**Background**

Firms that supply building sites and remote huts need to lift heavy loads where no crane or truck can go. The buyer makes up complete lifting services for such firms, and wants an electric cargo octocopter that carries its load on a sling. Crews fly it from a trailer, several times a day, often on rough ground.

**Goals**

- Carry 150 kg, and hover with it for at least 6 minutes.
- Draw no more than 43 kW in loaded hover, from 69 V batteries that suit the buyer's chargers.
- Let go of the full load in the air within 0.5 s of the command, and keep hold of it if power fails.
- If one rotor fails under full load, stay up long enough to set the load down or drop it.
- Let the crew change batteries by hand, without tools. No battery may weigh more than 12 kg.

**Constraints**

- In flight it fits within a circle of 4.2 m; on the trailer, within 1.5 x 3 m. No electrical connector may be opened to get it on or off the trailer.
- Ready to fly without load it weighs at most 150 kg, so that a crew can carry it.
- The load point is at least 0.6 m above the ground while it stands, for hooking on by hand. A 12 mm sling may swing 30 degrees to any side without touching the craft.
- The lifting point and all that holds it bear three times the payload.
- It stands a level touch-down at 1 m/s, with the load already off, without lasting bend.
- It works in rain and building dust.
- About 100 are built a year, to order. It is a premium product: safety and lifting power come before cost, but tooling has to pay at this volume.

---

**What the load asks of each rotor**

I budget 120 kg for the craft, but the pieces add up to about 135 kg. So I size for 135 + 150 = 285 kg, which is 349 N a rotor in hover. The worst flight load on an arm is the rotor's peak thrust, 590 N. The lifting point sees 3 x 150 x 9.81 = 4.4 kN.

**Eight discs in a 4.2 m circle**

Hover power falls as the rotors cover more air, so the circle and the 43 kW limit settle the layout together.

- *Eight discs side by side.* With their tips touching they cover only 8.5 m2 inside 4.2 m. I estimate 45 kW, which is over the limit.
- *Four coaxial pairs.* At the limit their propellers are 1.74 m across and cover 9.5 m2. Each arm then carries two rotors, and its folding joint about 540 N m in hover against 250.
- *Eight overlapping discs in two planes.* Four motors stand on their arms and four hang below, in turn. With 57 inch propellers on a radius of 1,175 mm they cover 9.7 m2 within 3.8 m.

I take the third. The blade planes lie 247 mm apart, and the tips stay 451 mm from the centre, clear of the hub's points at 423.

**Rotor, motor and blades**

Hover takes about 23 N m a rotor, with the overlap counted. A direct-drive outrunner rated at 24.8 N m, 35 at the peak, covers that without a gearbox, though by only 8% on an estimate. It draws 77 A, against its controller's 120 A. The eight take 8 x 77 x 69 = 42.5 kW.

The blades fold on pivots, so that they lie back along the arm on the trailer. At 2,480 rpm a 250 g blade with its centre of mass 0.3 m out pulls with 5 kN. A steel sleeve, held by the hub below and a tie plate above, takes this through a bronze bush. Two disc springs press PTFE washers on the blade's root, so that it turns by hand but doesn't flop.

**An arm that folds with its cables in it**

Removable arms would mean opening connectors. Arms that fold downward would drop under their own weight. So each arm unscrews, pulls out 105 mm and folds sideways about an upright hinge.

The hinge carries no flight moment. A spigot of 43.9 mm, 52 deep in the arm's socket, takes 590 x 0.64 = 378 N m. A screwed sleeve, tightened to 60 N m, draws the joint home. A moulded nylon catch drops into a ratchet of 118 teeth on its rim. One tooth is 1.5 / 118 = 0.013 mm of travel, while the joint springs by about 0.035, so it stays clamped when the catch bears.

The hinge and guide pins are short and stop short of the middle, which is left to two power leads and a signal lead. Slack in the hub feeds out as the arm is drawn.

The tube is carbon, 50 x 42 mm. Stress at its root is only 61 MPa (375 N m on 154,000 mm4), so stiffness decides. I estimate the first bending mode at 27 Hz, between rotor speeds of 22 Hz empty and 32 Hz loaded. A 2 mm wall would bring it to about 20 Hz, close to the empty hover.

**A flat hub from cut plates**

A cast hub 0.84 m across needs a large pattern and heavy machining for 100 a year. Two laser-cut 7075 plates, 3 mm thick and 64 apart, do the job with eight sockets and eight ribs between them. At peak thrust each socket puts 590 x 0.825 / 0.067 = 7.3 kN into each plate. Two 6 mm pins a plate take it, at 203 MPa in the hole walls, where 7075 yields at about 500.

**Power that fails one arm at a time**

The 43 kW at 69 V is about 620 A. Four 25 Ah packs of 10.5 kg share it; two packs would weigh 21 kg each. They slide onto plugs under the belly, behind doors with thumb screws. If one pack drops out, the others give 207 A each, below their 250 A fuses.

Two copper rings in the hub feed the arms. Each arm has its own 125 A fuse, so that a short stops one rotor and not eight. Two converters feed the flight controller separately.

**Hook and landing gear**

A bought electric hook hangs in a clevis between the two battery cages. It is rated for 450 kg, three times the payload; one for 250 kg would be 200 short. I allow 1.4 kg for it. Its latch holds without power and opens under load in 0.3 s. The load point is 745 mm above the ground, and 130 mm below the belly.

Laid on the beam itself, the sling could slide against the hook's own legs. So it hangs on a steel link of 10 mm bar, 23 x 60 mm inside, which holds it 36 mm below them. The link is narrow, since a common round ring would strike the cages. It comes with the craft and drops with the load; like the sling, it isn't drawn.

The gear has no springs or dampers. Chrome-moly legs of 28 x 2 mm are meant to bend and return. A touch-down at 1 m/s brings 0.5 x 135 x 1² = 68 J. The two side frames are welded; aluminium cross braces bolt between them.

**Making a hundred a year**

- Plates, cages, trays and copper bars are laser cut, and folded where needed. A change costs no tool.
- Sockets, links and sleeves are turned from bar, then drilled, milled or hobbed as each needs, 800 of each a year. Those that slide are hard anodised.
- Pod covers, catches and rubber feet are moulded: shapes that sheet or bar can't give cheaply.
- Stators, magnet rings, blades, tubes, packs, controllers, hook, link and radios are bought.

**Building and servicing it**

The bottom plate comes first, with sockets, ribs, hook, cages and gear. Then come the bus, the arm tubes with their links and leads, the avionics tray, the walls and the top plate. Sleeves, motors and propellers follow, then the packs and, last, their plugs on the panel.

The battery sockets stand on their own plate, so that panel and tray lift off over them. A propeller comes off whole, by four screws. Each motor controller unplugs at the pod.

**Check against the brief**

- 150 kg payload: to be tested; an estimated 23 N m a rotor against 24.8 rated.
- 6 minutes: 7 minutes uses 72 of 100 Ah; to be tested.
- 43 kW at 69 V: 42.5 kW by calculation, 42.8 with the latches below, with almost no margin and the avionics' draw still to be added; to be tested.
- Chargers: open; the buyer must name their voltage and plug.
- Release in 0.5 s: to be tested; 0.3 s by the hook's rating, to which the radio's delay is added. It holds without power. The test must also show that the link slides cleanly off the beam.
- One rotor out: four others need about 1.41 times their thrust, 32.5 N m and 129 A. That is 7% under the motor's peak, but over the continuous ratings of motor, controller and fuse, so the load must go down at once; to be tested. Up to about 80 kg they stay within their rating.
- Batteries: met, 10.5 kg of the 12 allowed, without tools.
- 4.2 m circle: met, 3.8 m.
- Trailer, 1.5 x 3 m: met, 1.30 x 2.54 m with the two arms along the skids left locked, 2.75 m with those drawn out too. No connector is opened.
- 150 kg empty: about 135 kg, 136.5 with the latches below, to be weighed; 14% over my own budget.
- Load point, at least 600 mm: met, 745 mm at the beam and 686 at the link's lower end.
- Sling swing: met by calculation, with about 33 degrees to the skids and 34 to the cross braces. At 30 degrees the cages' edge lies 40 x cos 30 - 21.5 x sin 30 = 23.9 mm from the link's middle line, and the link reaches 21.5. Along the beam the link may lean on the hook's legs, but the sling hangs below them. The link's clean release is to be tested.
- Three times the payload: missed under a slanting pull, the rest to be tested. The hook is rated for 3 x 150 = 450 kg; hook and link must be proved at that. Straight down it holds by calculation: the clevis's cheeks see 4,400 / 756 = 6 MPa, its eight M5 screws 0.55 kN each, of some 8 kN at class 8.8, and each rib 550 x 118 / 807 = 80 MPa. At 30 degrees the link pulls through the centre of its round end, 140 mm below the belly. There 4.4 kN puts 4.4 x 0.5 x 140 = 308 N m on the clevis, and up to 3.0 kN on one of the hub's ribs. Alone, that rib would see 3,000 x 118 / 807 = 439 MPa, while its alloy yields at about 275. How far the bottom plate relieves it, and how to stiffen it, has to be worked out.
- Touch-down at 1 m/s: not shown. How much of the 68 J the welded legs take before they yield must be calculated, then tested.
- Rain and dust: gaskets, glands, drains and potted controllers are in place; to be tested.
- Cost: not costed, nor is it shown that the moulds pay at this volume; both need quotes.

Weak spots that are still open:

- A middling payload hovers near the arm's 27 Hz, so every rotor is balanced. If the arm still shakes too hard, a stiffer tube must lift the mode well above 32 Hz.
- The motors' peak torque is only 35 / 23 = 1.5 times that of loaded hover. Whether this leaves enough to steer with a rotor out has to be worked out; if not, stronger motors are needed.
- With two adjacent or opposite rotors out it can't hold the full load. Whether it stays up after dropping it is yet to be calculated.
One more: folded arms and blades have no latch and must be strapped. A forgotten strap lets an arm swing out on the road, so each folding arm needs a latch. It must catch by itself, at 45 degrees on four arms and at 90 on two, and hold about 42 N m when the trailer jerks sideways at 1 g. Link and insert slide into the socket, so nothing may stand out from them; where the latch can sit has to be worked out. The blades keep their straps, since a free rotor could swing them out past the trailer's side; the crew must check these before driving off. The buyer must be asked if that is enough.

**Weak ribs and loose arms**

The model that follows has neither stiffer ribs nor arm latches. The ribs hold up its release for lifting, the latches for the road. Six latches may add 1.2 kg: 42.5 x (286.5 / 285)^1.5 = 42.8 kW. Another 0.7 kg, the ribs' share included, or less with the avionics' draw, would break the 43 kW limit, so both must be weighed, and any excess saved elsewhere in the craft.

design.py (build123d, millimetres) builds the pieces and their assembly, and ends with product, the parts list, where each made piece names the folder of its shop programs. Its other words: bodies: what moves as one, the first standing still; joins: how the copies of a body hold; joints: a tree, each at 0 in the pose drawn; holds_by: the pair that keeps a setting, or hand, or load; stops: copies that meet at the end of a range; couples: gears, screws, belts and cables; cables: drawn only; order: each copy with the way it comes from, and how far; show: about six seconds of the product at work; limbs: a latch, tab or flap that bends as part of its piece; carries: the load of its use; yearly: how many are made in a year; spec: the ratings, loads, sizes and flows of such a product; drives: what moves each axis; tools: tool points with their payload; balances: it walks, flies, swims or balances. Part 1 of 4:

FILE: design.py
"""Heavy-lift cargo octocopter, 150 kg payload: four upright and four inverted rotors on folding arms."""
import math
from functools import cache

from build123d import *


# ---- Layout
ARMS = 8
ARM_STEP = 360 / ARMS
ARM_Z = 910  # arm axes above the floor
ROTOR_R = 1175  # motor axes from the centre
ROTOR_POSE = [88, 155, 1, 50, 91, 126, 4, 44]  # each propeller hub, degrees from x
BLADE_POSE = [(3, -3), (0, 0), (0, 0), (0, 0), (-7, 8), (-2, 0), (1, -1), (0, -1)]  # each blade on its pivot
CLEAR = {3: 3.4, 4: 4.5, 5: 5.5, 6: 6.6, 8: 8.5}  # clearance holes
PITCH = {3: 0.5, 4: 0.7, 5: 0.8, 6: 1, 8: 1.25}
LEAD = 0.5  # lead-in chamfer

# ---- Hub
PLATE_T, HUB_GAP = 3, 64
FLOOR_Z, CEILING_Z = ARM_Z - HUB_GAP / 2, ARM_Z + HUB_GAP / 2
BELLY_Z, DECK_Z = FLOOR_Z - PLATE_T, CEILING_Z + PLATE_T
POINT_R, FLAT_R = 422, 328  # to the star's points, and to the walls between them
PLATE_LIP, BAY_FILLET, POINT_FILLET = 1, 70, 4
HATCH = (290, 360, 50)  # opening under the panel
SHEET_T, SHEET_R = 2, 2
WALL_H, WALL_BEND_R = HUB_GAP - 0.4, 4
WALL_SCREWS = [(y, z) for y in (-50, -27, 27, 50) for z in (-24, 24)]
CHANNEL_L, CHANNEL_W, CHANNEL_T = 120, 20, 4  # behind each wall
CHANNEL_R = FLAT_R - SHEET_T
CHANNEL_SCREWS = [(-11, -30), (-11, 30)]
RIB_T, RIB_LOW, RIB_STEP = 10, 22, 34
RIB_OUTLINE = [(24, 0), (302, 0), (302, HUB_GAP), (204, HUB_GAP), (184, RIB_STEP), (158, RIB_STEP), (149, RIB_LOW), (24, RIB_LOW)]
RIB_WINDOW = (44, 46, 8)
HOOK_SCREW_R, RIB_INNER_R, RIB_SCREW_R = 31, 120, (222, 286)
TAP_DEPTH = 14
PANEL, PANEL_GAP = (340, 410, 12), 20
PANEL_Z = DECK_Z + PANEL_GAP
PANEL_POSTS = [(x, y) for x in (-163, 0, 163) for y in (-198, 0, 198) if x or y]
SKIRT_W, SKIRT_T, GASKET_T = 12, 16, 6  # the panel squeezes its foam gasket on the skirt by a third
ANTENNA_AT = {"blade": (-298, 58), "helix": (-277, -92), "whip": (-22, -385), "stub": (250, -12)}
SWITCH_AT = (232, -130)
STUD_D, STUD_L = 8, 8
DRAIN_R, DRAIN_D = 310, 5  # in the belly, under each arm

# ---- Arm root; radii from the centre
SOCKET_R, SOCKET_W, SOCKET_CORNER, SOCKET_FLANGE = 340, 68, 1, 20
SOCKET_BORE, SOCKET_WAIST, COLLAR_D = 44, 52, 63.5
RING_R, SLEEVE_R, THREAD_END_R = 466, 476, 490
MOUTH_R, BARREL_D = 535, 53.6  # the socket runs on under the sleeve
RING_D, RING_SEAT, RING_BORE, RING_SQUEEZE = 61, 53.6, 53, 1.2
THREAD_D, THREAD_P = 56, 1.5  # M56 x 1.5
THREAD_ROOM = 0.2  # the sleeve's thread is cut so much wider, for its coats
SOCKET_SCREWS = [(r, y) for r in (SOCKET_R + SOCKET_FLANGE / 2, POINT_R - SOCKET_FLANGE / 2) for y in (-24, 24)]
SOCKET_TAP_DEPTH = 16
SOCKET_PINS, SOCKET_PIN, SOCKET_PIN_DEPTH = [(r, 0) for r, _ in SOCKET_SCREWS[::2]], (6, 10), 7.5  # they pass the arm's moment into the plates
COAX_HOLE = (-29, 6, 5)
# The hinge stands upright: an arm folds sideways, so that its weight neither drops it nor turns its parked rotor
KEY_PIN, KEY_PIN_R, FOLD_PIN, FOLD_PIN_R = (8, 14), 431, (10, 14), 455  # a short pin in each wall leaves the middle to the leads
KEY_PLAY, FOLD_PLAY = 0.1, 0.05  # round the pins' plain halves
KEY_PIN_Z, FOLD_PIN_Z = COLLAR_D / 2, 21.4  # their outer ends
PULL_OUT = 105
EAR_R, EAR_W, EAR_GAP, EAR_D = 16, 28, 14, 41.3  # the insert's two ears
NOSE_R, SPIGOT_R = FOLD_PIN_R - EAR_R, 478
SPIGOT_D, SPIGOT_TAPER, FLANGE_D, FLANGE_T = 43.91, 5, 54, 5  # the spigot, 1.2 diameters deep in the socket, carries the arm's moment; it leaves room for its hard coat
WEB_T, WEB_BORE = 6, 20
TAIL_D, TAIL_BORE, TAIL_DRILL, TAIL_R = 41.8, 35, 28, 630
LINK_D, LINK_BORE, LINK_ENDS, LINK_STEP = 43.85, 34, (317, 469), 428
LINK_THROAT, LINK_FLOOR = EAR_W + 0.3, NOSE_R - 0.1
LINK_SLOT, SLOT_FLOOR = (KEY_PIN_R - PULL_OUT, KEY_PIN_R + 1), 16  # the flange seats before the slot ends
BRAKE, BRAKE_SEAT = (18, 28.4, 6), (28, 5)  # a rubber ring in the link's throat drags on the ears and guards the leads
TUBE_D, TUBE_BORE, TUBE_R = 50, 42, MOUTH_R + FLANGE_T  # the wall puts the arm's first mode at 27 Hz, between hover empty (21) and loaded (32)
TUBE_END, TUBE_NOTCH = 33, (9, 4.1)  # beyond the motor axis
TUBE_DOWEL, TUBE_DOWEL_R, TUBE_DOWEL_TOP, ROOT_NOTCH = (4, 8), TUBE_R + 4, 24, 7  # it clocks the tube on the insert
SLEEVE_L, SLEEVE_D, SLEEVE_BORE = 71, 60, 50.3
SLEEVE_WAIST, WAIST_ENDS, WAIST_RAMP = 57.5, (48, 66), 3
SLEEVE_THREAD, SLEEVE_RELIEF, SLEEVE_CORE = 15, (4, 56.6), 54.4
SLEEVE_GROOVES, SLEEVE_GROOVE, SLEEVE_TRAVEL = (27, 36, 45), (2, 1), 15
SLEEVE_HOLES, SLEEVE_HOLE_D, SLEEVE_HOLE_X = 4, 6, 40.5  # for a pin spanner DIN 1810 B 58-62
# Drawn to 60 N m, sleeve and socket spring by 0.035; a tooth of the ratchet on the sleeve's rim is 0.013 of travel
RATCHET_TEETH, RATCHET_MODULE, RATCHET_ANGLE = 118, 0.5, 14.5
BAND_R, BAND_L, BAND_D = SLEEVE_R + SLEEVE_L + SLEEVE_TRAVEL, 36, 58
CATCH_T, CATCH_W, CATCH_FOOT, CATCH_ROOT, CATCH_TAB, CATCH_LIFT = 2.5, 12, 14, 8, (8, 24), 3  # a leaf under the band keeps the sleeve from unscrewing
PAWL_X, PAWL, PAWL_DRAFT = SLEEVE_R + (WAIST_ENDS[1] + SLEEVE_L) / 2 - BAND_R, (5, 7), 3
PAWL_TEETH, PAWL_TOOTH = 3, [(0.65, -0.15), (-0.2, 0.7), (-0.3, 0.7), (-0.5, -0.15)]  # across and into a gap: the ramp, then the steep face
CATCH_SCREWS, CATCH_TAP_DEPTH = [(12, 8.5), (31, 8.5)], 8
LUG_W, LUG_Z, LUG_CORNER, LUG_ROOT, CLAMP_SCREW_Z, SLIT = 30, -37, 2, 1.5, -31.5, 3  # clamp lugs under the tube

# ---- Pod; x outward from the motor axis, z from the tube's axis toward the propeller
MOUNT_X, MOUNT_D = (-55, 35), 60
TABLE_W, TABLE_Z, TABLE_T, TABLE_NECK = 92, 36, 7, 36
CLAMP_SCREW_X = (-46, -22, 5)
MOTOR_SCREWS = [(x, y) for x in (-22, 22) for y in (-37, 37)]
COVER_SCREWS = [(x, y) for x in (-11, 20) for y in (-8, 8)]
COVER_TAP_DEPTH = 8
PILOT_D, PILOT_H, PILOT_RECESS = 44, 3, (44.1, 4)
DOWEL_X, DOWEL_D, DOWEL_L = 28.5, 4, 14
COVER_WALL, COVER_DRAFT = 2.5, 2
COVER_PLANS = [  # height, then half the outline from nose to tail
    (-54, [(76, 37), (50, 56), (16, 70), (-33, 70), (-88, 39), (-117, 36)]),
    (22, [(92, 30), (58, 65), (19, 77), (-35, 77), (-92, 42), (-120, 39)]),
    (66, [(93.5, 30.5), (59, 66.5), (19.5, 78.5), (-35.5, 78.5), (-92.5, 43.5), (-121.5, 40.5)])]
COVER_CORNERS = [6, 40, 40, 30, 20, 8]
COVER_BELLY = [(100, -32), (-22, -50), (-40, -43), (-130, -32)]
COVER_FACETS = [[(80, 36, -34), (-20, 20, -50), (15, 76, 6)], [(-120, 16, -33), (-120, 40, -8), (-50, 28, -42)]]
COVER_RIM = [(130, 46), (-30, 46), (-62, 60), (-94, 60), (-112, 22), (-160, 22)]
COVER_RECESS, COVER_WINDOW, COVER_SLOT_W = (-17, 40), (34, 68), 26
COVER_NOTCH, COVER_STEP = 50.6, 2.5
COVER_RAIL, COVER_RAIL_AT, COVER_RAIL_TAPER = (88, 3.6, 3), (45, 16.4), 12  # on each side of the belly's recess
ESC_X, ESC_L, ESC_W, ESC_LUGS, ESC_Z, ESC_H = -93, 137, 71, 90.5, 27, 37
ESC_SEAM, ESC_RIBS, ESC_RIB, ESC_CORNERS = 18, 11, (2.4, 1.5, 8), (18, 6)
ESC_PLUG_Z, ESC_PLUG_IN, ESC_PLUG_OUT = 35, 8, 10  # sockets in its outboard end, under the cover
POWER_PLUG, SIGNAL_PLUG, PHASE_PLUG = (10, 10), (7, 7), (26, 10)
POWER_PLUG_Y, SIGNAL_PLUG_Y = 27, 17.5
LATCH_W, LATCH_T, LATCH_GAP, LATCH_BARB, LATCH_IN = 4, 1, 1.5, 0.6, (3, 6.5)  # on each plug
STRAP_X, STRAP_L, STRAP_W, STRAP_T, STRAP_EAR, STRAP_GAP = -167, 30, 74, 4, 6, 1
STRAP_ROOT, SPOT_FACE = 5, 8
STRAP_SCREWS = [(x, y) for x in (-8, 8) for y in (-32, 32)]

# ---- Motor
MOTOR_D, MOTOR_TOP = 148, 101
BASE_D, BASE_T, TOWER_D, TOWER_TOP = 100, 10, 64, 87
STATOR_D, STATOR_Z, STATOR_H, STATOR_SEAT, SLOTS, POLES = 138, 47, 40, 56, 36, 42
END_TURNS, AIR_GAP = 6, 0.6
YOKE_Z, YOKE_BORE, BOND = (45, 91), 144, 0.06
BEARING, BEARING_Z, BEARING_RINGS = (20, 42, 12), (40, 70), (27, 27.4)  # 6004-2RS
BEARING_SEAT, SHOULDER_BORE = 41.99, 37  # a light press; retaining compound holds the rings when the motor is hot
CIRCLIP_D, CIRCLIP_SLOT, CIRCLIP_T = 44.5, 1.85, 1.75  # DIN 472 42 x 1.75
SPACER_D = 41.9
INNER_SPACER, INNER_COLLAR, PRELOAD = (20.2, 25), (36, 12), 0.03  # shorter than the outer spacer by the bearings' preload
BELL_WEB, BELL_BORE, BELL_SPIGOT, BELL_CHAMFER, BELL_LIP_D = 5, 139, 3, 1, 153
TRIM_GROOVE = (118, 130, 1.5)  # under the web, for balancing putty
VENTS, VENT_W, VENT_Z = 12, 20, 95
JOURNAL_D, SHAFT_SHOULDER, SHAFT_FLANGE, SHAFT_PILOT = 20.01, 25, (46, 8), (16, 8)
SHAFT_END_Z, PILOT_PLAY = 34, 0.04  # the shaft is 8 deep in its bearing before the magnets reach the iron
SHAFT_CLIP_D, SHAFT_CLIP_SLOT, SHAFT_CLIP_T = 19, 1.3, 1.2  # DIN 471 20 x 1.2
HUB_SCREWS = [(x, y) for x in (-12, 12) for y in (-12, 12)]
BELL_SCREWS, COUNTERSINK = [(0, -17), (0, 17)], 9

# ---- Propeller, 57 x 20 inch; its blades are bought as a matched pair, in carbon laminate
PIVOT_R, PIVOT_D, PIVOT_PLAY, PIVOT_THREAD, PIVOT_SCREW_L = 50, 14, 0.06, 8, 45
PIVOT_FOOT, PIVOT_FILLET, PIVOT_SEAT = (22, 5), 1, 5.5  # each blade turns on a steel sleeve, whose foot is clamped into a seat in the hub
PROP_HUB_T, PROP_HUB_D, PROP_END_D, COUNTERBORE = 14, 50, 36, (11, 6.5)
PIVOTS = [(-PIVOT_R, 0), (PIVOT_R, 0)]
BOSS_D, BOSS_H, BOSS_HOLE = 14, 5, 14.5  # bosses reach into the bell, and give the pivot screws their full thread
PTFE = (15, 35, 2)
ROOT_D, ROOT_T = 44, 13
BUSH_D, BUSH_L, BUSH_BORE, BUSH_GROOVE = 20, 12.8, PIVOT_D, (18, 2)  # a bronze bush spreads the blade's pull, 5 kN at peak speed; the washers bear on the root round it
TIE_T, TIE_WINDOW, TIE_ACCESS, TIE_HOLE = 5, 16, 10.5, PIVOT_D
DISC, DISC_FREE, DISC_STACK = (14.2, 28, 0.8), 1.8, 2.8  # two disc springs press each blade's washers with 600 N
PIVOT_L = PIVOT_SEAT + 2 * PTFE[2] + ROOT_T + TIE_T + DISC_STACK  # the sleeve's length sets the springs
BLADE_Z = MOTOR_TOP + PROP_HUB_T + PTFE[2] + ROOT_T / 2
BLADE_ROWS = [  # from the pivot: x, leading edge y, trailing edge y, their heights, thickness, camber
    (8, 17.5, -17.5, 0, 0, 12.6, 0), (26, 17.5, -17.5, 0, 0, 12.6, 0), (48, 21, -24, 4, -3, 12.6, 0.8), (90, 33, -50, 11, -13, 11.4, 3.2),
    (128, 37, -69, 13, -18, 10.4, 4.5), (160, 37, -67, 12, -17, 10, 5), (250, 36, -59, 9, -14, 9.4, 4.5), (400, 31, -47, 6, -8, 7.4, 3.3),
    (550, 23, -34, 1, -8, 4.6, 2), (640, 17, -26, -5, -11, 2.8, 1.5), (662, 11, -24, -8, -13, 2.4, 1), (674, -8, -23, -12, -14, 1.8, 0.5)]
BLADE_SECTIONS = 40

# ---- Battery cages
CAGE_L, CAGE_W, CAGE_H, CAGE_X, CAGE_FLANGE = 250, 380, 162, 165, 24
CAGE_Z = BELLY_Z - CAGE_H
CAGE_SCREWS = [(x, y) for x in (-110, -15, 80) for y in (-177, 177)]
MESH_D, MESH_PITCH, MESH_ROW = 14, 21, 18
FLOOR_MESH_D, FLOOR_MESH_PITCH, FLOOR_MESH_ROW = 26, 38, 34
SIDE_H, SIDE_FLANGE, SIDE_SCREW_X, SIDE_SCREW_Z, SIDE_PLAY = 150, 22, 13, (-55, 0, 55), 0.5
SIDE_Y = CAGE_W / 2 - SHEET_T - SIDE_PLAY
CLINCH = {4: (5.4, 7.9), 5: (6.4, 8.7)}  # shank and body of the clinch nuts
PACK, PACK_Y, PACK_GROOVE = (236, 172, 131), 93.5, (4, 10.5)  # 4.2 litres of cells in a room of 4.9
PACK_SPINE = (190, 76, 19)  # it holds the pack's board, fuse and switch
HANDLE, HANDLE_BOSS_W, HANDLE_BAR = (20, 25), 36, 8  # a bridge on the pack's outer end, with a socket in each foot
RAIL, RAIL_L, RAIL_X, RAIL_SCREWS = (20, 20, 3), 188, 150, [(-65, 12), (65, 12)]  # it guides the pack and holds it down
PACK_PLUG, PACK_PLUG_Y, PACK_PLUG_X, PACK_PLUG_FOOT = (36, 24, 7), 36, 203, (10, 4)  # under the belly; the pack slides onto it
PACK_NOSE, PACK_NOSE_L, PACK_NOSE_PLAY, PACK_PLUG_SCREW = (28, 16), 14, 0.5, 29
PACK_PLUG_Z = BELLY_Z - PACK_PLUG_FOOT[1] - PACK_PLUG[1] / 2
PACK_LEAD_AT, PACK_LEAD_Y, PILOT_X, PILOT_LEAD_D = (225, 45), 5.6, 8, 2.5  # the pair of leads, and the pilot lead beside it
PACK_BUSH, GLAND, GLAND_PITCH, GLAND_NUT = 32, (38, 8, 8), 1.5, (36, 4)  # belly and deck are sealed round each lead
CAGE_POSTS, CAGE_POST_D, CAGE_POST_TAP = [(-85, 0), (85, 0)], 8, 11  # they hold the floor up between the packs
PAD_FOAM = (340, 24, 8)

# ---- Landing gear
# Legs and skids are chrome-moly tube, and spring back from a level landing at 1 m/s
SKID_X, SKID_L, SKID_D, SKID_WALL = 488, 924, 30, 2
FOOT_D, FOOT_L, FOOT_END, FOOT_TAPER, FOOT_MOUTH, FOOT_BORE = 44, 130, 8, 26, 34, 29
SKID_Z = FOOT_D / 2
LEG_D, LEG_WALL, LEG_Y, LEG_LEAN, COPE_EAR = 28, 2, 235, 22, 7
LEG_PAD_T, LEG_PAD_EDGE, LEG_PAD_R = 6, 8.5, 24
PAD_CLEAR, WASHER = {5: 7, 6: 8}, {5: (5.3, 10, 1), 6: (6.4, 12, 1.6), 8: (8.4, 16, 1.6)}  # wide holes take up the welded frame's scatter
LEG_L = (BELLY_Z - LEG_PAD_T - SKID_Z) / math.cos(math.radians(LEG_LEAN))
BRACE_D, SIDE_WALL, SIDE_BRACE_Z, CROSS_BRACE_Z = 25, 1.2, 258, 446
STUB_WALL, STUB_L, STUB_BOLT, CROSS_BRACE_START = 1.4, 62, 46, 26
CROSS_WALL, BRACE_PLUG_D = 2, 20.8  # a plug in each end keeps the bolt from crushing the tube
BRACE_PLUG_L = 2 * (STUB_BOLT - CROSS_BRACE_START)
VENT_D, VENT_AT = 3, 40  # lets the air out while welding

# ---- Cargo release, between the cages
CLEVIS_FLANGE, CLEVIS, THROAT, CLEVIS_CORNER = (78, 8), (44, 44, 40), (16, 24), 4
HOOK_BOLTS, HOOK_BOLT_DROP = (-12, 12), 28
HOOK_CASE, HOOK_TOP, HOOK_MOUTH = (36, 104, 112), -13, (-28, 22, -72)  # from the bolts
BEAM_T, BEAM_R, BEAM_PIVOT, BEAM_PIN, BEAM_L, BEAM_HEEL, BEAM_SWING = 14, 11, (36, -113), 8, 80, 16, 80
HOOK_Z = BELLY_Z - HOOK_BOLT_DROP
CARGO_Z = HOOK_Z + BEAM_PIVOT[1] + BEAM_R  # so low that the sling's link, 43 wide, swings 33 degrees before it meets a cage
RELEASE_HOLE, RELEASE_BUSH, RELEASE_LEAD_D = (-52, 218), 12, 5

# ---- Power bus
CARRIER_D, CARRIER_BORE, CARRIER_T, CARRIER_SCREW_R, CARRIER_LOBE = 290, 44, 6, 103, (186, 34, 5)
BUS_T, BUS_W, PLUS_R, FUSE_R, MINUS_R = 6, 18, 84, 114, 134
BUS_Z = FLOOR_Z + RIB_LOW + CARRIER_T
BUS_TOP = BUS_Z + BUS_T
LEAD_Y, BUS_FIX_ANGLE, TAP_ANGLES, TAP_HEADINGS = 9, 12, (-11, 14), (-11, 75)
TIP_RECESS = (8, 2)  # in the carrier, under each terminal screw
FUSE_PAD, FUSE_PAD_SCREW = (12, 32, 3), 11
ARM_LUG, PACK_LUG, TAP_LUG = (5, 8, 1.8, 22), (6, 11, 2.5, 25), (5, 4, 0.8, 16)  # screw, barrel, tongue, length
TONGUE = ARM_LUG[2]
FILM_T, BARRIER_R, GUARD = 1, (70, 148), (246, 290, 40)  # insulation on the rings, and under the tray
POWER_D, PACK_LEAD_D, SIGNAL_D = 6.5, 9.2, 4  # 8 AWG, 25 mm2 and three pairs
LEAD_CLAMP, LEAD_CLAMP_R, LEAD_CLAMP_Z = (14, 32, 15), 176, 9
LOOM_POWER_Z, LOOM_SIGNAL_Z = 5, -9  # where an arm's leads pass the clamps in its link and in its tube's end
DUCT_CLAMP, DUCT_FLANGE = (0.4, 16), (7, 2)  # wider than the bore, and length
SIGNAL_CLIP, SIGNAL_CLIP_R, SIGNAL_Z = (8, 12, 2), 239, -14
SOCKET_AT, POLE_Y, POLE = (26, 32), 14, (14, 16)  # the two poles of a panel socket lie 28 apart
PANEL_SOCKET, SOCKET_FIXINGS, JACK_DEPTH = (24, 48, 14), [(-7, 0), (7, 0)], 10
PANEL_PLUG, PLUG_LIFT, PLUG_OUTLET = (28, 52, 24), 2, (31, 24, 14)
PLATE_POST_R, PLATE_POST_H = 34, 55  # the sockets stand on the carrier, so that panel and tray lift off over them
SOCKET_PLATE, PANEL_OPENING, PLATE_GASKET_T = (100, 138, 14), (84, 122, 8), 3
PANEL_TAB, PANEL_TAB_ROOT, PANEL_SPACER = 10, 2, (4.3, 8, 2)  # four tabs between the plugs are screwed down on spacers, and keep the plate's gasket squeezed
SOCKET_PLATE_Z = BUS_Z + PLATE_POST_H

# ---- Avionics
TRAY, TRAY_HOLE, DAMPER_R, DAMPER_D = (250, 330, 40), (106, 144, 16), 168, 15
TRAY_Z = FLOOR_Z + RIB_STEP + DAMPER_D
TRAY_TOP = TRAY_Z + SHEET_T
BOARD, BOARD_T, BOARD_AT, BOARD_LIFT = (120, 76, 3), 1.6, (0, 110), 6
BOARD_POST = 4.2  # shank of a clinch standoff M3
BOARD_SCREWS = [(x, y) for x in (-55, 55) for y in (-33, 33)]
BOARD_PORTS = {  # sockets on the hub board
    **{f"arm {k}": at for k, at in enumerate([(39, 20), (39, 30), (13, 30), (-39, 30), (-39, 20), (-13, 30), (-13, 20), (13, 20)])},
    "supply 1": (-53, -15), "supply 2": (53, -15), "release": (-53, 6), "switch": (53, 6),
    "autopilot 1": (-16, -31), "autopilot 2": (16, -31), "satellite": (-41, -31), "radio": (41, -31)}
UNITS = {  # place and size of each box on the tray
    "autopilot": ((0, -105), (76, 52, 18)), "radio": ((90, -20), (54, 84, 20)), "satellite": ((-90, -5), (50, 66, 16)),
    "receiver": ((-88, -100), (34, 50, 14)), "converter": ((95, 95), (42, 66, 18))}

# ---- Compass, behind the middle of the rear cross brace, where the leads' field is a fifth of the Earth's
COMPASS, COMPASS_Y, COMPASS_LEAD_D, COMPASS_HOLE = (40, 14, 18), 14, 3.5, (52, 218)
TIE, LEG_TIES, BRACE_TIES = (4.8, 1), (770, 630, 490), (230, 120)

LOW = (Align.CENTER, Align.CENTER, Align.MIN)
HIGH = (Align.CENTER, Align.CENTER, Align.MAX)


def turned(x, y, angle):
    a = math.radians(angle)
    return x * math.cos(a) - y * math.sin(a), x * math.sin(a) + y * math.cos(a)


def around(points, start=0.0, count=ARMS):
    """The points, repeated round the centre."""
    return [turned(x, y, start + 360 * k / count) for k in range(count) for x, y in points]


def quarters(x, y):
    """A point and its mirror images, anticlockwise."""
    return [(x, y), (-x, y), (-x, -y), (x, -y)]


def heading(start, end):
    return math.degrees(math.atan2(end[1] - start[1], end[0] - start[0]))


def mesh(columns, rows, pitch, row):
    """Centres of staggered perforations."""
    return [((i - (columns - 1 - j % 2) / 2) * pitch, (j - (rows - 1) / 2) * row) for j in range(rows) for i in range(columns - j % 2)]


def leg_x(z):
    return SKID_X - (z - SKID_Z) * math.tan(math.radians(LEG_LEAN))


def bay_corner(half_width, flat):
    """Radius at which the side of a point meets the flat between two points."""
    return (flat - half_width * math.sin(math.radians(BAY))) / math.cos(math.radians(BAY))


def rods(plane, points, d, length):
    """Cylinders that stand on a plane: the cutters for a pattern of holes."""
    with BuildPart() as cutters:
        with BuildSketch(plane):
            with Locations(*points):
                Circle(d / 2)
        extrude(amount=length)
    return cutters.part


def drill(plane, points, d, length):
    add(rods(plane, points, d, length), mode=Mode.SUBTRACT)


def spun(profile, axis=Axis.Z):
    """The turned body of a profile of (diameter, length) corners."""
    with BuildPart() as body:
        with BuildSketch(Plane.XZ):
            Polygon(*[(d / 2, at) if axis == Axis.Z else (at, d / 2) for d, at in profile], align=None)
        revolve(axis=axis)
    return body.part


BAY = ARM_STEP / 2  # ribs and walls lie halfway between the arms
SOCKET_HOLES = around(SOCKET_SCREWS)
SOCKET_PIN_HOLES = around(SOCKET_PINS)
CHANNEL_HOLES = around([(CHANNEL_R + x, y) for x, y in CHANNEL_SCREWS], BAY)
RIB_HOLES = around([(r, 0) for r in RIB_SCREW_R], BAY)
RIB_INNER_HOLES = around([(RIB_INNER_R, 0)], BAY)
HOOK_HOLES = around([(HOOK_SCREW_R, 0)], BAY)
CAGE_HOLES = around([(CAGE_X + x, y) for x, y in CAGE_SCREWS], count=2)
CAGE_POST_HOLES = around([(CAGE_X + x, y) for x, y in CAGE_POSTS], count=2)
PACK_HOLES, PLUG_HOLES = quarters(*PACK_LEAD_AT), quarters(PACK_PLUG_X, PACK_PLUG_Y)
PLUG_FIXINGS = [(x + way * PACK_PLUG_SCREW, y) for x, y in PLUG_HOLES for way in (-1, 1)]
RAIL_Y = PACK_Y - RAIL[2] / 2
RAIL_HOLES = [p for x, y in RAIL_SCREWS for p in quarters(RAIL_X + x, RAIL_Y + y)]
LEG_TOP = (leg_x(BELLY_Z - LEG_PAD_T), LEG_Y)
DRAINS = around([(DRAIN_R, 0)])
PAD_HOLES = [*[turned(r, 0, 3 * BAY) for r in RIB_SCREW_R], turned(*SOCKET_SCREWS[1], ARM_STEP)]  # two into a rib, one into a socket
DAMPERS = [turned(DAMPER_R, 0, a * BAY) for a in (3, 5, 11, 13)]
CARRIER_HOLES, LEAD_CLAMPS, PLATE_FIXINGS = around([(CARRIER_SCREW_R, 0)], BAY, 4), around([(LEAD_CLAMP_R, 0)]), around([(0, PLATE_POST_R)], count=2)
PANEL_TABS = around([((PANEL_OPENING[0] - PANEL_TAB) / 2, 0), (0, (PANEL_OPENING[1] - PANEL_TAB) / 2)], count=2)
PLATE_POSTS = PLATE_FIXINGS + PANEL_TABS
PACK_SOCKETS = quarters(*SOCKET_AT)
PANEL_FIXINGS = [(x + dx, y + dy) for x, y in PACK_SOCKETS for dx, dy in SOCKET_FIXINGS]
PLUS_PINS, MINUS_PINS = (quarters(SOCKET_AT[0], SOCKET_AT[1] + y) for y in (-POLE_Y, POLE_Y))
FUSE_FEEDS, PLUS_LUGS, MINUS_LUGS = around([(PLUS_R, LEAD_Y)]), around([(FUSE_R, LEAD_Y)]), around([(MINUS_R, -LEAD_Y)])
PLUS_FEEDS, MINUS_FEEDS = quarters(*turned(PLUS_R, 0, BAY)), quarters(*turned(MINUS_R, 0, 3 * BAY))
MINUS_FIXINGS, PLUS_FIXINGS = around([(MINUS_R, 0)], ARM_STEP + BUS_FIX_ANGLE, 4), around([(PLUS_R, 0)], ARM_STEP - BUS_FIX_ANGLE, 4)
PLUS_TAPS, MINUS_TAPS = around([(PLUS_R, 0)], TAP_ANGLES[0], 2), around([(MINUS_R, 0)], TAP_ANGLES[1], 2)
PAD_FIXINGS = around([(FUSE_R, LEAD_Y - FUSE_PAD_SCREW), (FUSE_R, LEAD_Y + FUSE_PAD_SCREW)])
FEEDS, BUS_FIXINGS = PLUS_FEEDS + MINUS_FEEDS, PLUS_FIXINGS + MINUS_FIXINGS + PAD_FIXINGS
TERMINALS = FUSE_FEEDS + PLUS_LUGS + MINUS_LUGS + FEEDS
ARM_WAYS = [k * ARM_STEP for k in range(ARMS)]
FEED_WAYS = [heading(feed, pin) for feed, pin in zip(FEEDS, PLUS_PINS + MINUS_PINS)]
TAP_WAYS = [way + side for way in TAP_HEADINGS for side in (0, 180)]
TRAY_POSTS = [(BOARD_AT[0] + x, BOARD_AT[1] + y) for x, y in BOARD_SCREWS]


# ================================================================ Hub

def star_sketch():
    half = SOCKET_W / 2 + SHEET_T + PLATE_LIP
    root = bay_corner(half, FLAT_R + PLATE_LIP)
    with BuildSketch() as star:
        Polygon(*around([(root, -half), (POINT_R, -half), (POINT_R, half), (root, half)]), align=None)
        fillet(star.vertices().filter_by(lambda v: Vector(v).length > POINT_R), POINT_FILLET)
        fillet(star.vertices().filter_by(lambda v: Vector(v).length < root + 10), BAY_FILLET)
    return star.sketch


def make_top_plate():
    with BuildPart() as plate:
        with BuildSketch():
            add(star_sketch())
            RectangleRounded(*HATCH, mode=Mode.SUBTRACT)
        extrude(amount=PLATE_T)
        for points, d in ((SOCKET_HOLES, CLEAR[6]), (CHANNEL_HOLES, CLEAR[4]), (RIB_HOLES, CLEAR[5]), (PACK_HOLES, PACK_BUSH + 0.3), (PANEL_POSTS, CLEAR[4]),
                          (SOCKET_PIN_HOLES, SOCKET_PIN[0]), ([*ANTENNA_AT.values(), SWITCH_AT], CLEAR[STUD_D])):
            drill(Plane.XY, points, d, PLATE_T)
    return plate.part


def make_bottom_plate():
    with BuildPart() as plate:
        extrude(star_sketch(), amount=PLATE_T)
        for points, d in ((SOCKET_HOLES, CLEAR[6]), (CHANNEL_HOLES + CAGE_POST_HOLES + RAIL_HOLES + PLUG_FIXINGS, CLEAR[4]), (RIB_HOLES + RIB_INNER_HOLES + HOOK_HOLES + CAGE_HOLES, CLEAR[5]),
                          (SOCKET_PIN_HOLES, SOCKET_PIN[0]), (PLUG_HOLES, PACK_BUSH), ([RELEASE_HOLE, COMPASS_HOLE], RELEASE_BUSH), (DRAINS, DRAIN_D)):
            drill(Plane.XY, points, d, PLATE_T)
    return plate.part


def folded(outside, radius):
    """Section of a bent sheet; the line is the face on the outside of its bends, with the metal on its left."""
    ways = [(Vector(b) - Vector(a)).normalized() for a, b in zip(outside, outside[1:])]
    left = [Vector(-w.Y, w.X) for w in ways]
    inside = [Vector(p) + (a + b) * (SHEET_T / (1 + a.dot(b))) for p, a, b in zip(outside, left[:1] + left, left + left[-1:])]
    with BuildSketch() as section:
        with BuildLine():
            FilletPolyline(*outside, radius=radius + SHEET_T)
            FilletPolyline(*inside, radius=radius)
            Line(outside[0], inside[0])
            Line(outside[-1], inside[-1])
        make_face()
    return section.sketch


def wall_line():
    """The wall's hidden face, which lies on two sockets and on its channel."""
    corners = [turned(r, SOCKET_W / 2, -BAY) for r in (POINT_R, bay_corner(SOCKET_W / 2, CHANNEL_R))]
    return [(x - CHANNEL_R, -y) for x, y in corners] + [(x - CHANNEL_R, y) for x, y in corners[::-1]]


def make_side_wall():
    with BuildPart() as wall:
        extrude(folded(wall_line(), WALL_BEND_R), amount=WALL_H / 2, both=True)
        drill(Plane.YZ, WALL_SCREWS, CLEAR[3], SHEET_T)
    return wall.part


def make_wall_channel():
    with BuildPart() as channel:
        Box(CHANNEL_W, CHANNEL_L, HUB_GAP, align=(Align.MAX, Align.CENTER, Align.CENTER))
        with Locations((-CHANNEL_T, 0)):
            Box(CHANNEL_W, CHANNEL_L, HUB_GAP - 2 * CHANNEL_T, align=(Align.MAX, Align.CENTER, Align.CENTER), mode=Mode.SUBTRACT)
        drill(Plane.YZ, WALL_SCREWS, 3, -CHANNEL_T)
        drill(Plane.XY.offset(-HUB_GAP / 2), CHANNEL_SCREWS, 4, HUB_GAP)
    return channel.part


def rib_sketch():
    with BuildSketch() as rib:
        Polygon(*RIB_OUTLINE, align=None)
        fillet(rib.vertices(), 2)
        with Locations((sum(RIB_SCREW_R) / 2, HUB_GAP / 2)):
            RectangleRounded(*RIB_WINDOW, mode=Mode.SUBTRACT)
    return rib.sketch


RIB_TAPS = [  # radius, height, way, thread
    *[(r, 0, 1, 5) for r in (HOOK_SCREW_R, RIB_INNER_R, *RIB_SCREW_R)], *[(r, HUB_GAP, -1, 5) for r in RIB_SCREW_R],
    (CARRIER_SCREW_R, RIB_LOW, -1, 4), (DAMPER_R, RIB_STEP, -1, 4)]


def make_rib():
    with BuildPart() as rib:
        with BuildSketch(Plane.XZ):
            add(rib_sketch())
        extrude(amount=RIB_T / 2, both=True)
        for r, z, way, d in RIB_TAPS:
            drill(Plane.XY.offset(z), [(r, 0)], d, way * TAP_DEPTH)
    return rib.part


def make_panel():
    with BuildPart() as panel:
        with BuildSketch() as plan:
            RectangleRounded(*PANEL)
            RectangleRounded(*PANEL_OPENING, mode=Mode.SUBTRACT)
            with Locations(*[Pos(*at) * Rot(0, 0, heading((0, 0), at)) for at in PANEL_TABS]):
                Circle(PANEL_TAB / 2)
                Rectangle(PANEL_TAB, PANEL_TAB, align=(Align.MIN, Align.CENTER))
            roots = plan.vertices().filter_by(lambda v: any(0.6 * PANEL_TAB < math.dist((v.X, v.Y), at) < PANEL_TAB for at in PANEL_TABS))
            fillet(roots, PANEL_TAB_ROOT)
        extrude(amount=SHEET_T)
        drill(Plane.XY, PANEL_POSTS + PANEL_TABS, CLEAR[4], SHEET_T)
    return panel.part


def hatch_frame(thickness):
    with BuildPart() as frame:
        with BuildSketch():
            RectangleRounded(HATCH[0] + 2 * SKIRT_W + 2, HATCH[1] + 2 * SKIRT_W + 2, 2 * SKIRT_W)
            RectangleRounded(HATCH[0] + 2, HATCH[1] + 2, SKIRT_W, mode=Mode.SUBTRACT)
        extrude(amount=thickness)
    return frame.part


def make_panel_skirt():
    return hatch_frame(SKIRT_T)


def make_panel_gasket():
    return hatch_frame(GASKET_T)


# ================================================================ Arm root, along x

def make_socket():
    body, ring, thread, barrel, mouth = (r - SOCKET_R for r in (POINT_R, RING_R, SLEEVE_R, THREAD_END_R, MOUTH_R))
    with BuildPart() as socket:
        for x in (0, body - SOCKET_FLANGE):
            with BuildSketch(Plane.YZ.offset(x)):
                RectangleRounded(SOCKET_W, HUB_GAP, SOCKET_CORNER)
            extrude(amount=SOCKET_FLANGE)
        add(spun([(0, 0), (SOCKET_WAIST, 0), (SOCKET_WAIST, body), (COLLAR_D, body), (COLLAR_D, ring - LEAD), (COLLAR_D - 2 * LEAD, ring),
                  (RING_SEAT, ring), (RING_SEAT, thread), (THREAD_D, thread), (THREAD_D, barrel - (THREAD_D - BARREL_D) / 2), (BARREL_D, barrel),
                  (BARREL_D, mouth - 1), (BARREL_D - 2, mouth), (0, mouth)], Axis.X))
        add(spun([(0, 0), (SOCKET_BORE, 0), (SOCKET_BORE, mouth - 1), (SOCKET_BORE + 2, mouth), (0, mouth)], Axis.X), mode=Mode.SUBTRACT)
        for way in (1, -1):
            drill(Plane.XY.offset(way * HUB_GAP / 2), [(r - SOCKET_R, y) for r, y in SOCKET_SCREWS], 6, -way * SOCKET_TAP_DEPTH)
            drill(Plane.XY.offset(way * HUB_GAP / 2), [(r - SOCKET_R, y) for r, y in SOCKET_PINS], SOCKET_PIN[0], -way * SOCKET_PIN_DEPTH)
        drill(Plane.XY.offset(-HUB_GAP / 2), [(KEY_PIN_R - SOCKET_R, 0)], KEY_PIN[0], HUB_GAP)
        drill(Plane.YZ, [COAX_HOLE[:2]], COAX_HOLE[2], SOCKET_FLANGE)
    return socket.part


def make_link():
    """A forked tube that slides in the socket; its slots ride on the key pins, so that the arm can't twist."""
    rear, front, step, floor, first, last = (r - FOLD_PIN_R for r in (*LINK_ENDS, LINK_STEP, LINK_FLOOR, *LINK_SLOT))
    seat, shoulder = BRAKE_SEAT[0], floor - BRAKE_SEAT[1]
    with BuildPart() as link:
        add(spun([(LINK_BORE + 2 * LEAD, rear), (LINK_D - 2, rear), (LINK_D, rear + 1), (LINK_D, front - LEAD), (LINK_D - 2 * LEAD, front), (seat, front), (seat, shoulder),
                  (BRAKE[0], shoulder), (BRAKE[0], step), (LINK_BORE, step), (LINK_BORE, rear + LEAD)], Axis.X))
        with Locations((floor, 0)):  # the throat's floor stops the fold at both ends
            Box(LINK_D, LINK_D, LINK_THROAT, align=(Align.MIN, Align.CENTER, Align.CENTER), mode=Mode.SUBTRACT)
        for way in (1, -1):
            with BuildSketch(Plane.XY.offset(way * SLOT_FLOOR)):
                SlotCenterPoint(((first + last) / 2, 0), (last, 0), KEY_PIN[0] + KEY_PLAY)
            extrude(amount=way * LINK_D, mode=Mode.SUBTRACT)
        drill(Plane.XY.offset(-LINK_D), [(0, 0)], FOLD_PIN[0], 2 * LINK_D)
    return link.part


def make_brake_ring():
    """The ears' round noses squeeze it by a seventh."""
    bore, outside, length = BRAKE
    return pipe(outside, (outside - bore) / 2, 0, length)


def make_insert():
    spigot, flange, tail, end = (r - NOSE_R for r in (SPIGOT_R, MOUTH_R, TUBE_R, TAIL_R))
    web = spigot + WEB_T
    with BuildPart() as insert:
        with BuildSketch():  # the ears' flanks stop the fold, to either side
            with Locations((EAR_R, 0)):
                Circle(EAR_R)
                Rectangle(spigot - EAR_R, 2 * EAR_R, align=(Align.MIN, Align.CENTER))
                Circle((FOLD_PIN[0] + FOLD_PLAY) / 2, mode=Mode.SUBTRACT)
        extrude(amount=EAR_W / 2, both=True)
        Box(2 * spigot, 2 * EAR_R, EAR_GAP, mode=Mode.SUBTRACT)
        add(rods(Plane.YZ, [(0, 0)], EAR_D, spigot), mode=Mode.INTERSECT)
        add(spun([(0, spigot), (EAR_D, spigot), (SPIGOT_D, spigot + SPIGOT_TAPER), (SPIGOT_D, flange), (FLANGE_D, flange), (FLANGE_D, tail), (TAIL_D, tail),
                  (TAIL_D, end - LEAD), (TAIL_D - 2 * LEAD, end), (TAIL_BORE + 2 * LEAD, end), (TAIL_BORE, end - LEAD), (TAIL_BORE, tail + 18), (TAIL_DRILL, tail + 10),
                  (TAIL_DRILL, web), (0, web)], Axis.X))
        drill(Plane.YZ.offset(web), [(0, 0)], WEB_BORE, -WEB_T - LEAD)
        drill(Plane.XY, [(TUBE_DOWEL_R - NOSE_R, 0)], TUBE_DOWEL[0], TAIL_D / 2)
    return insert.part


def make_sleeve():
    lip, relief, (grip, rim) = TUBE_R - SLEEVE_R, SLEEVE_THREAD + SLEEVE_RELIEF[0], WAIST_ENDS
    flank = math.tan(math.radians(RATCHET_ANGLE))
    gap = [((RATCHET_TEETH / 2 + rise) * RATCHET_MODULE, (math.pi / 4 + rise * flank) * RATCHET_MODULE) for rise in (-1.25, 1.25)]
    with BuildPart() as sleeve:
        add(spun([(THREAD_D, 0), (SLEEVE_D - 2 * LEAD, 0), (SLEEVE_D, LEAD), (SLEEVE_D, grip), (SLEEVE_WAIST, grip + WAIST_RAMP), (SLEEVE_WAIST, rim - WAIST_RAMP),
                  (SLEEVE_D, rim), (SLEEVE_D, SLEEVE_L), (SLEEVE_BORE + 2 * LEAD, SLEEVE_L),
                  (SLEEVE_BORE, SLEEVE_L - LEAD), (SLEEVE_BORE, lip), (SLEEVE_CORE, lip), (SLEEVE_CORE, relief), (SLEEVE_RELIEF[1], relief), (SLEEVE_RELIEF[1], SLEEVE_THREAD),
                  (THREAD_D, SLEEVE_THREAD)], Axis.X))
        with BuildSketch(Plane.XZ):  # grip grooves
            with Locations(*[(x, SLEEVE_D / 2) for x in SLEEVE_GROOVES]):
                Rectangle(SLEEVE_GROOVE[0], 2 * SLEEVE_GROOVE[1])
        revolve(axis=Axis.X, mode=Mode.SUBTRACT)
        for k in range(SLEEVE_HOLES):
            drill(Plane.XY.rotated((360 * k / SLEEVE_HOLES, 0, 0)).offset(SLEEVE_BORE / 2), [(SLEEVE_HOLE_X, 0)], SLEEVE_HOLE_D, SLEEVE_D / 2)
        with BuildSketch(Plane.YZ.offset(SLEEVE_L)):  # the ratchet's gaps
            with PolarLocations(0, RATCHET_TEETH, start_angle=-90):
                Polygon(*gap[::-1], *[(r, -half) for r, half in gap], align=None)
        extrude(amount=rim - WAIST_RAMP - SLEEVE_L, mode=Mode.SUBTRACT)
    return sleeve.part


def make_catch():
    """Its pawl clicks over the ratchet as the sleeve is drawn up, and bars the way back until two fingers lift the tab; over the sleeve's waist it lies unbent."""
    half, tab, rim = CATCH_W / 2, PAWL_X - PAWL[0], SLEEVE_D / 2
    end, flank = tab - CATCH_TAB[0], PAWL[1] / 2
    teeth = [turned(across, depth - rim, ((PAWL_TEETH - 1) / 2 - k) * 360 / RATCHET_TEETH) for k in range(PAWL_TEETH) for across, depth in PAWL_TOOTH]
    with BuildPart() as catch:
        with BuildSketch(Plane.XY.offset(LUG_Z)):
            with Locations((PAWL_X, 0)):
                Rectangle(*PAWL)
        extrude(amount=1 - LUG_Z - rim, taper=PAWL_DRAFT)
        with BuildSketch(Plane.YZ):
            Polygon((-flank, LUG_Z), (flank, LUG_Z), (flank, teeth[0][1]), *teeth, (-flank, teeth[-1][1]), align=None)
        extrude(amount=end, mode=Mode.INTERSECT)
        with BuildSketch(Plane.XY.offset(LUG_Z)) as plan:
            Polygon((BAND_L, -half), (BAND_L, CATCH_FOOT), (CATCH_ROOT, CATCH_FOOT), (CATCH_ROOT, half), (tab, half), (tab, CATCH_TAB[1] / 2), (end, CATCH_TAB[1] / 2),
                    (end, -CATCH_TAB[1] / 2), (tab, -CATCH_TAB[1] / 2), (tab, -half), align=None)
            fillet(plan.vertices(), 2)
        extrude(amount=-CATCH_T)
        drill(Plane.XY.offset(LUG_Z), CATCH_SCREWS, CLEAR[3], -CATCH_T)
    return catch.part


def make_lock_ring():
    """The sleeve squeezes it by a tenth; it keeps dirt from the thread."""
    return pipe(RING_D, (RING_D - RING_BORE) / 2, 0, SLEEVE_R - RING_R + RING_SQUEEZE)


def clamp_sketch(d, table=False):
    """Extruded section of a slit clamp, before it is bored."""
    with BuildSketch() as section:
        Circle(d / 2)
        with Locations((0, LUG_Z / 2)):
            RectangleRounded(LUG_W, -LUG_Z, LUG_CORNER)
        if table:
            with Locations((0, TABLE_Z - TABLE_T / 2)):
                RectangleRounded(TABLE_W, TABLE_T, LUG_CORNER)
            Rectangle(TABLE_NECK, TABLE_Z - 1, align=(Align.CENTER, Align.MIN))
        roots = section.vertices().filter_by(lambda v: round(abs(v.X), 2) in (LUG_W / 2, TABLE_NECK / 2) and v.Y > LUG_Z + 2 * LUG_CORNER)
        fillet(roots, LUG_ROOT)
    return section.sketch


def clamp_features(x0, x1, screws):
    drill(Plane.YZ.offset(x0), [(0, 0)], TUBE_D, x1 - x0)
    with Locations(((x0 + x1) / 2, 0, 0)):
        Box(x1 - x0, SLIT, -LUG_Z, align=HIGH, mode=Mode.SUBTRACT)
    drill(Plane.XZ, [(x, CLAMP_SCREW_Z) for x in screws], CLEAR[5], LUG_W / 2)
    drill(Plane.XZ, [(x, CLAMP_SCREW_Z) for x in screws], 5, -LUG_W / 2)


def make_root_band():
    with BuildPart() as band:
        with BuildSketch(Plane.YZ):
            add(clamp_sketch(BAND_D))
        extrude(amount=BAND_L)
        clamp_features(0, BAND_L, [BAND_L / 2])
        drill(Plane.XY.offset(LUG_Z), CATCH_SCREWS, 3, CATCH_TAP_DEPTH)
    return band.part


def make_arm_tube():
    length = ROTOR_R + TUBE_END - TUBE_R
    with BuildPart() as tube:
        add(rods(Plane.YZ, [(0, 0)], TUBE_D, length))
        drill(Plane.YZ, [(0, 0)], TUBE_BORE, length)
        Box(2 * ROOT_NOTCH, TUBE_NOTCH[1], 2 * TUBE_D, mode=Mode.SUBTRACT)  # the notches at both ends lie in one plane, and set the motor upright or inverted
        with Locations((length, 0, 0)):
            Box(2 * TUBE_NOTCH[0], TUBE_NOTCH[1], TUBE_D, align=LOW, mode=Mode.SUBTRACT)
    return tube.part


# ================================================================ Pod

def make_motor_mount():
    with BuildPart() as mount:
        with BuildSketch(Plane.YZ.offset(MOUNT_X[0])):
            add(clamp_sketch(MOUNT_D, table=True))
        extrude(amount=MOUNT_X[1] - MOUNT_X[0])
        clamp_features(*MOUNT_X, CLAMP_SCREW_X)
        top = Plane.XY.offset(TABLE_Z)
        drill(top, [(0, 0)], PILOT_RECESS[0], -PILOT_RECESS[1])
        drill(top, MOTOR_SCREWS, CLEAR[6], -TABLE_T)
        drill(top, [(DOWEL_X, 0)], DOWEL_D, -DOWEL_L)
        drill(Plane.XY.offset(LUG_Z), COVER_SCREWS, 4, COVER_TAP_DEPTH)
    return mount.part

@cache
def cover_body(inset=0.0):
    """The faceted pod as a solid; with an inset, the room inside it."""
    with BuildPart() as body:
        for z, half in COVER_PLANS:
            with BuildSketch(Plane.XY.offset(z)) as plan:
                Polygon(*half, *[(x, -y) for x, y in half[::-1]], align=None)
                for (x, y), r in zip(half, COVER_CORNERS):
                    fillet(plan.vertices().filter_by(lambda v: abs(v.X - x) + abs(abs(v.Y) - y) < 0.01), r)
                if inset:
                    offset(amount=-inset)
        loft(ruled=True)
        with BuildSketch(Plane.XZ):
            Polygon(*[(x, z + inset) for x, z in COVER_BELLY[::-1]], (COVER_BELLY[0][0], 100), (COVER_BELLY[-1][0], 100), align=None)
        extrude(amount=100, both=True, mode=Mode.INTERSECT)
        for facet in COVER_FACETS:
            for side in (1, -1):
                a, b, c = (Vector(x, side * y, z) for x, y, z in facet)
                normal = (b - a).cross(c - a).normalized()
                normal *= math.copysign(1, normal.Z)
                split(bisect_by=Plane(a + normal * inset, z_dir=normal), keep=Keep.TOP)
        with Locations((-inset, 0, inset)):
            add(cover_step(), mode=Mode.SUBTRACT)
    return body.part


def above_rim():
    with BuildPart() as room:
        with BuildSketch(Plane.XZ):
            Polygon(*COVER_RIM[::-1], (COVER_RIM[0][0], 100), (COVER_RIM[-1][0], 100), align=None)
        extrude(amount=120, both=True)
    return room.part


def cover_pocket(span, grow, top):
    """A drafted pocket that comes up through the belly."""
    with BuildPart() as pocket:
        with BuildSketch(Plane.XY.offset(top)):
            with Locations((sum(span) / 2, 0)):
                RectangleRounded(span[1] - span[0] + 2 * grow, COVER_SLOT_W + 2 * grow, 3 + grow)
        extrude(amount=-25, taper=-COVER_DRAFT)
    return pocket.part


def cover_openings():
    """The recess for the screws, their holes, and the drain window."""
    return [cover_pocket(COVER_RECESS, 0, LUG_Z - COVER_WALL), cover_pocket(COVER_WINDOW, -1.5, LUG_Z + 6), rods(Plane.XY.offset(LUG_Z), COVER_SCREWS, CLEAR[4], -4)]


def cover_notch():
    spread = 60 * math.tan(math.radians(COVER_DRAFT))
    with BuildPart() as notch:
        with BuildSketch(Plane.YZ.offset(ESC_X - 15)):
            Circle(COVER_NOTCH / 2)
            Polygon((COVER_NOTCH / 2, 0), (COVER_NOTCH / 2 + spread, 60), (-COVER_NOTCH / 2 - spread, 60), (-COVER_NOTCH / 2, 0), align=None)
        extrude(amount=-25)
    return notch.part


def cover_step():
    """The nose is set back below the band round the rim."""
    (low, nose_low), (high, nose_high) = ((z, half[0][0]) for z, half in COVER_PLANS[:2])
    with BuildPart() as step:
        with BuildSketch(Plane.XZ):
            Polygon((nose_low - COVER_STEP, low), (nose_high + 10, low), (nose_high + 10, high), (nose_high - COVER_STEP, high), align=None)
        extrude(amount=60, both=True)
    return step.part


def cover_room():
    with BuildPart() as room:
        add(cover_body(COVER_WALL))
        add(cover_pocket(COVER_RECESS, COVER_WALL, LUG_Z), mode=Mode.SUBTRACT)
    return room.part


def make_pod_cover():
    (nose_x, nose_z), (keel_x, keel_z) = COVER_BELLY[:2]
    belly = Plane((keel_x, 0, keel_z), x_dir=(nose_x - keel_x, 0, nose_z - keel_z), z_dir=(nose_z - keel_z, 0, keel_x - nose_x))
    with BuildPart() as cover:
        add(cover_body())
        with BuildSketch(belly):
            with Locations((COVER_RAIL_AT[0], 0)), GridLocations(1, 2 * COVER_RAIL_AT[1], 1, 2):
                Rectangle(*COVER_RAIL[:2])
        extrude(amount=COVER_RAIL[2], taper=COVER_RAIL_TAPER)
        for cutter in (above_rim(), cover_room(), cover_notch(), *cover_openings()):
            add(cutter, mode=Mode.SUBTRACT)
    return cover.part


def saddle_sketch():
    with BuildSketch() as section:
        with Locations((0, (ESC_Z + STRAP_GAP) / 2)):
            RectangleRounded(STRAP_W, ESC_Z - STRAP_GAP, 2)
        Circle(TUBE_D / 2, mode=Mode.SUBTRACT)
    return section.sketch


def strap_sketch():
    with BuildSketch() as section:
        Circle(TUBE_D / 2 + STRAP_T)
        split(bisect_by=Plane.XZ.offset(STRAP_GAP))
        with Locations((0, -STRAP_GAP - STRAP_EAR / 2)):
            Rectangle(STRAP_W + 2, STRAP_EAR)
        fillet(section.vertices().filter_by(lambda v: abs(v.X) < STRAP_W / 2 and abs(v.Y + STRAP_GAP + STRAP_EAR) < 0.01), STRAP_ROOT)
        Circle(TUBE_D / 2, mode=Mode.SUBTRACT)
    return section.sketch


def half_clamp(section):
    with BuildPart() as half:
        with BuildSketch(Plane.YZ):
            add(section)
        extrude(amount=STRAP_L / 2, both=True)
        drill(Plane.XY.offset(ESC_Z), STRAP_SCREWS, CLEAR[4], -ESC_Z - STRAP_GAP - STRAP_EAR)
    return half.part


def make_controller_saddle():
    return half_clamp(saddle_sketch())


def make_controller_strap():
    with BuildPart() as strap:
        add(half_clamp(strap_sketch()))
        drill(Plane.XY.offset(-STRAP_GAP - STRAP_EAR), STRAP_SCREWS, SPOT_FACE, -TUBE_D / 2)
    return strap.part


def prism(section, length):
    """A round or oblong bar along x, from x = 0."""
    width, high = section
    with BuildPart() as bar:
        with BuildSketch(Plane.YZ):
            if width > high:
                SlotOverall(width, high)
            else:
                Circle(high / 2)
        extrude(amount=length)
    return bar.part


def controller_plug(section):
    """A latch holds it until a finger presses the arm down; its sprung contacts aren't drawn"""
    low, (barb, tip) = section[1] / 2 + LATCH_GAP, LATCH_IN
    top, root = low + LATCH_T, ESC_PLUG_OUT - 2
    with BuildPart() as plug:
        with Locations((-ESC_PLUG_IN, 0)):
            add(prism(section, ESC_PLUG_IN + ESC_PLUG_OUT))
        chamfer(plug.faces().sort_by(Axis.X)[0].edges(), LEAD)
        with BuildSketch(Plane.XZ):
            Polygon((ESC_PLUG_OUT, 0), (ESC_PLUG_OUT, top), (-barb, top), (-barb, top + LATCH_BARB), (-barb - 1, top + LATCH_BARB), (-tip, top), (-tip, low), (root, low), (root, 0), align=None)
        extrude(amount=LATCH_W / 2, both=True)
    return plug.part


def controller_socket(section):
    """The room for a plug and its latch."""
    low, top, ledge = section[1] / 2 + LATCH_GAP - LATCH_BARB - 0.2, section[1] / 2 + LATCH_GAP + LATCH_T + 0.1, 0.1 - LATCH_IN[0]
    with BuildPart() as room:
        add(prism(section, -ESC_PLUG_IN))
        with BuildSketch(Plane.XZ):
            Polygon((0, low), (0, top), (ledge, top), (ledge, top + LATCH_BARB), (-ESC_PLUG_IN, top + LATCH_BARB), (-ESC_PLUG_IN, low), align=None)
        extrude(amount=LATCH_W / 2 + 0.1, both=True)
    return room.part


def make_controller():
    """Potted motor controller; the origin lies under its outboard end."""
    case, bracket = ESC_H - 9, STRAP_X - ESC_X
    with BuildPart() as unit:
        with BuildSketch() as plan:
            Rectangle(ESC_L, ESC_W, align=(Align.MAX, Align.CENTER))
            for end, corner in zip((0, -1), ESC_CORNERS):
                fillet(plan.vertices().group_by(Axis.X)[end], corner)
        extrude(amount=case)
        fillet(unit.edges().group_by(Axis.Z)[-1], 3)
        chamfer(unit.edges().group_by(Axis.Z)[0], 1)
        with BuildSketch(Plane.XY.offset(ESC_SEAM)):  # the seam between the two halves
            offset(plan.sketch, 1)
            offset(plan.sketch, -0.6, mode=Mode.SUBTRACT)
        extrude(amount=0.8, mode=Mode.SUBTRACT)
        with Locations((-72, 0, 1)), GridLocations(9, 1, ESC_RIBS, 1):  # cooling ribs along both flanks
            Box(ESC_RIB[0], ESC_W + 2 * ESC_RIB[1], ESC_RIB[2], align=LOW)
        with BuildSketch(Plane.XY.offset(case - 18)):  # lugs that hold the two halves of its case
            with Locations((-98, 0), (-38, 0)):
                SlotOverall(ESC_LUGS, 12, rotation=90)
        extrude(amount=13)
        with BuildSketch(Plane.XY.offset(case - 5)):
            with Locations(*[(x, y) for x in (-98, -38) for y in (-40, 40)]):
                Circle(3.5)
        extrude(amount=3)
        with BuildSketch(Plane.XY.offset(case)):  # fins, capacitor hump and service cap
            with Locations((-36, 0)), GridLocations(7, 1, 9, 1):
                SlotOverall(ESC_W - 10, 2.4, rotation=90)
            with Locations((-95, 0)):
                RectangleRounded(40, ESC_W - 10, 6)
            with Locations((-125, 0)):
                RectangleRounded(12, 46, 4)
        extrude(amount=ESC_H - case)
        drill(Plane.XY, [(bracket + x, y) for x, y in STRAP_SCREWS], 4, 9)
        for section, y in ((PHASE_PLUG, 0), (SIGNAL_PLUG, SIGNAL_PLUG_Y), (POWER_PLUG, POWER_PLUG_Y), (POWER_PLUG, -POWER_PLUG_Y)):
            with Locations((0, y, ESC_PLUG_Z - ESC_Z)):
                add(controller_socket(section), mode=Mode.SUBTRACT)
    return unit.part


# ================================================================ Motor; heights are those in the pod

def make_motor_base():
    bore, flange, groove = BEARING_SEAT, TABLE_Z + BASE_T, BEARING_Z[1] + BEARING[2]
    with BuildPart() as base:
        add(spun([(SHOULDER_BORE, TABLE_Z - PILOT_H), (PILOT_D - 2 * LEAD, TABLE_Z - PILOT_H), (PILOT_D, TABLE_Z - PILOT_H + LEAD), (PILOT_D, TABLE_Z), (BASE_D, TABLE_Z),
                  (BASE_D, flange - LEAD), (BASE_D - 2 * LEAD, flange), (TOWER_D, flange), (TOWER_D, STATOR_Z), (STATOR_SEAT, STATOR_Z), (STATOR_SEAT, TOWER_TOP - LEAD),
                  (STATOR_SEAT - 2 * LEAD, TOWER_TOP), (bore + 2 * LEAD, TOWER_TOP), (bore, TOWER_TOP - LEAD), (bore, groove + CIRCLIP_SLOT), (CIRCLIP_D, groove + CIRCLIP_SLOT),
                  (CIRCLIP_D, groove), (bore, groove), (bore, BEARING_Z[0]), (SHOULDER_BORE, BEARING_Z[0])]))
        drill(Plane.XY.offset(TABLE_Z), MOTOR_SCREWS, 6, BASE_T)
    return base.part


def make_bearing_spacer():
    with BuildPart() as spacer:
        Cylinder(SPACER_D / 2, BEARING_Z[1] - BEARING_Z[0] - BEARING[2], align=LOW)
        Hole(SHOULDER_BORE / 2)
    return spacer.part


def make_inner_spacer():
    """It backs the upper bearing while the shaft is pressed in; its collar keeps it in line until then."""
    (bore, d), length = INNER_SPACER, BEARING_Z[1] - BEARING_Z[0] - BEARING[2] - PRELOAD
    neck = (length - INNER_COLLAR[1]) / 2
    return spun([(bore + 2, 0), (d, 0), (d, neck), (INNER_COLLAR[0], neck), (INNER_COLLAR[0], length - neck), (d, length - neck), (d, length), (bore + 2, length), (bore, length - 1), (bore, 1)])
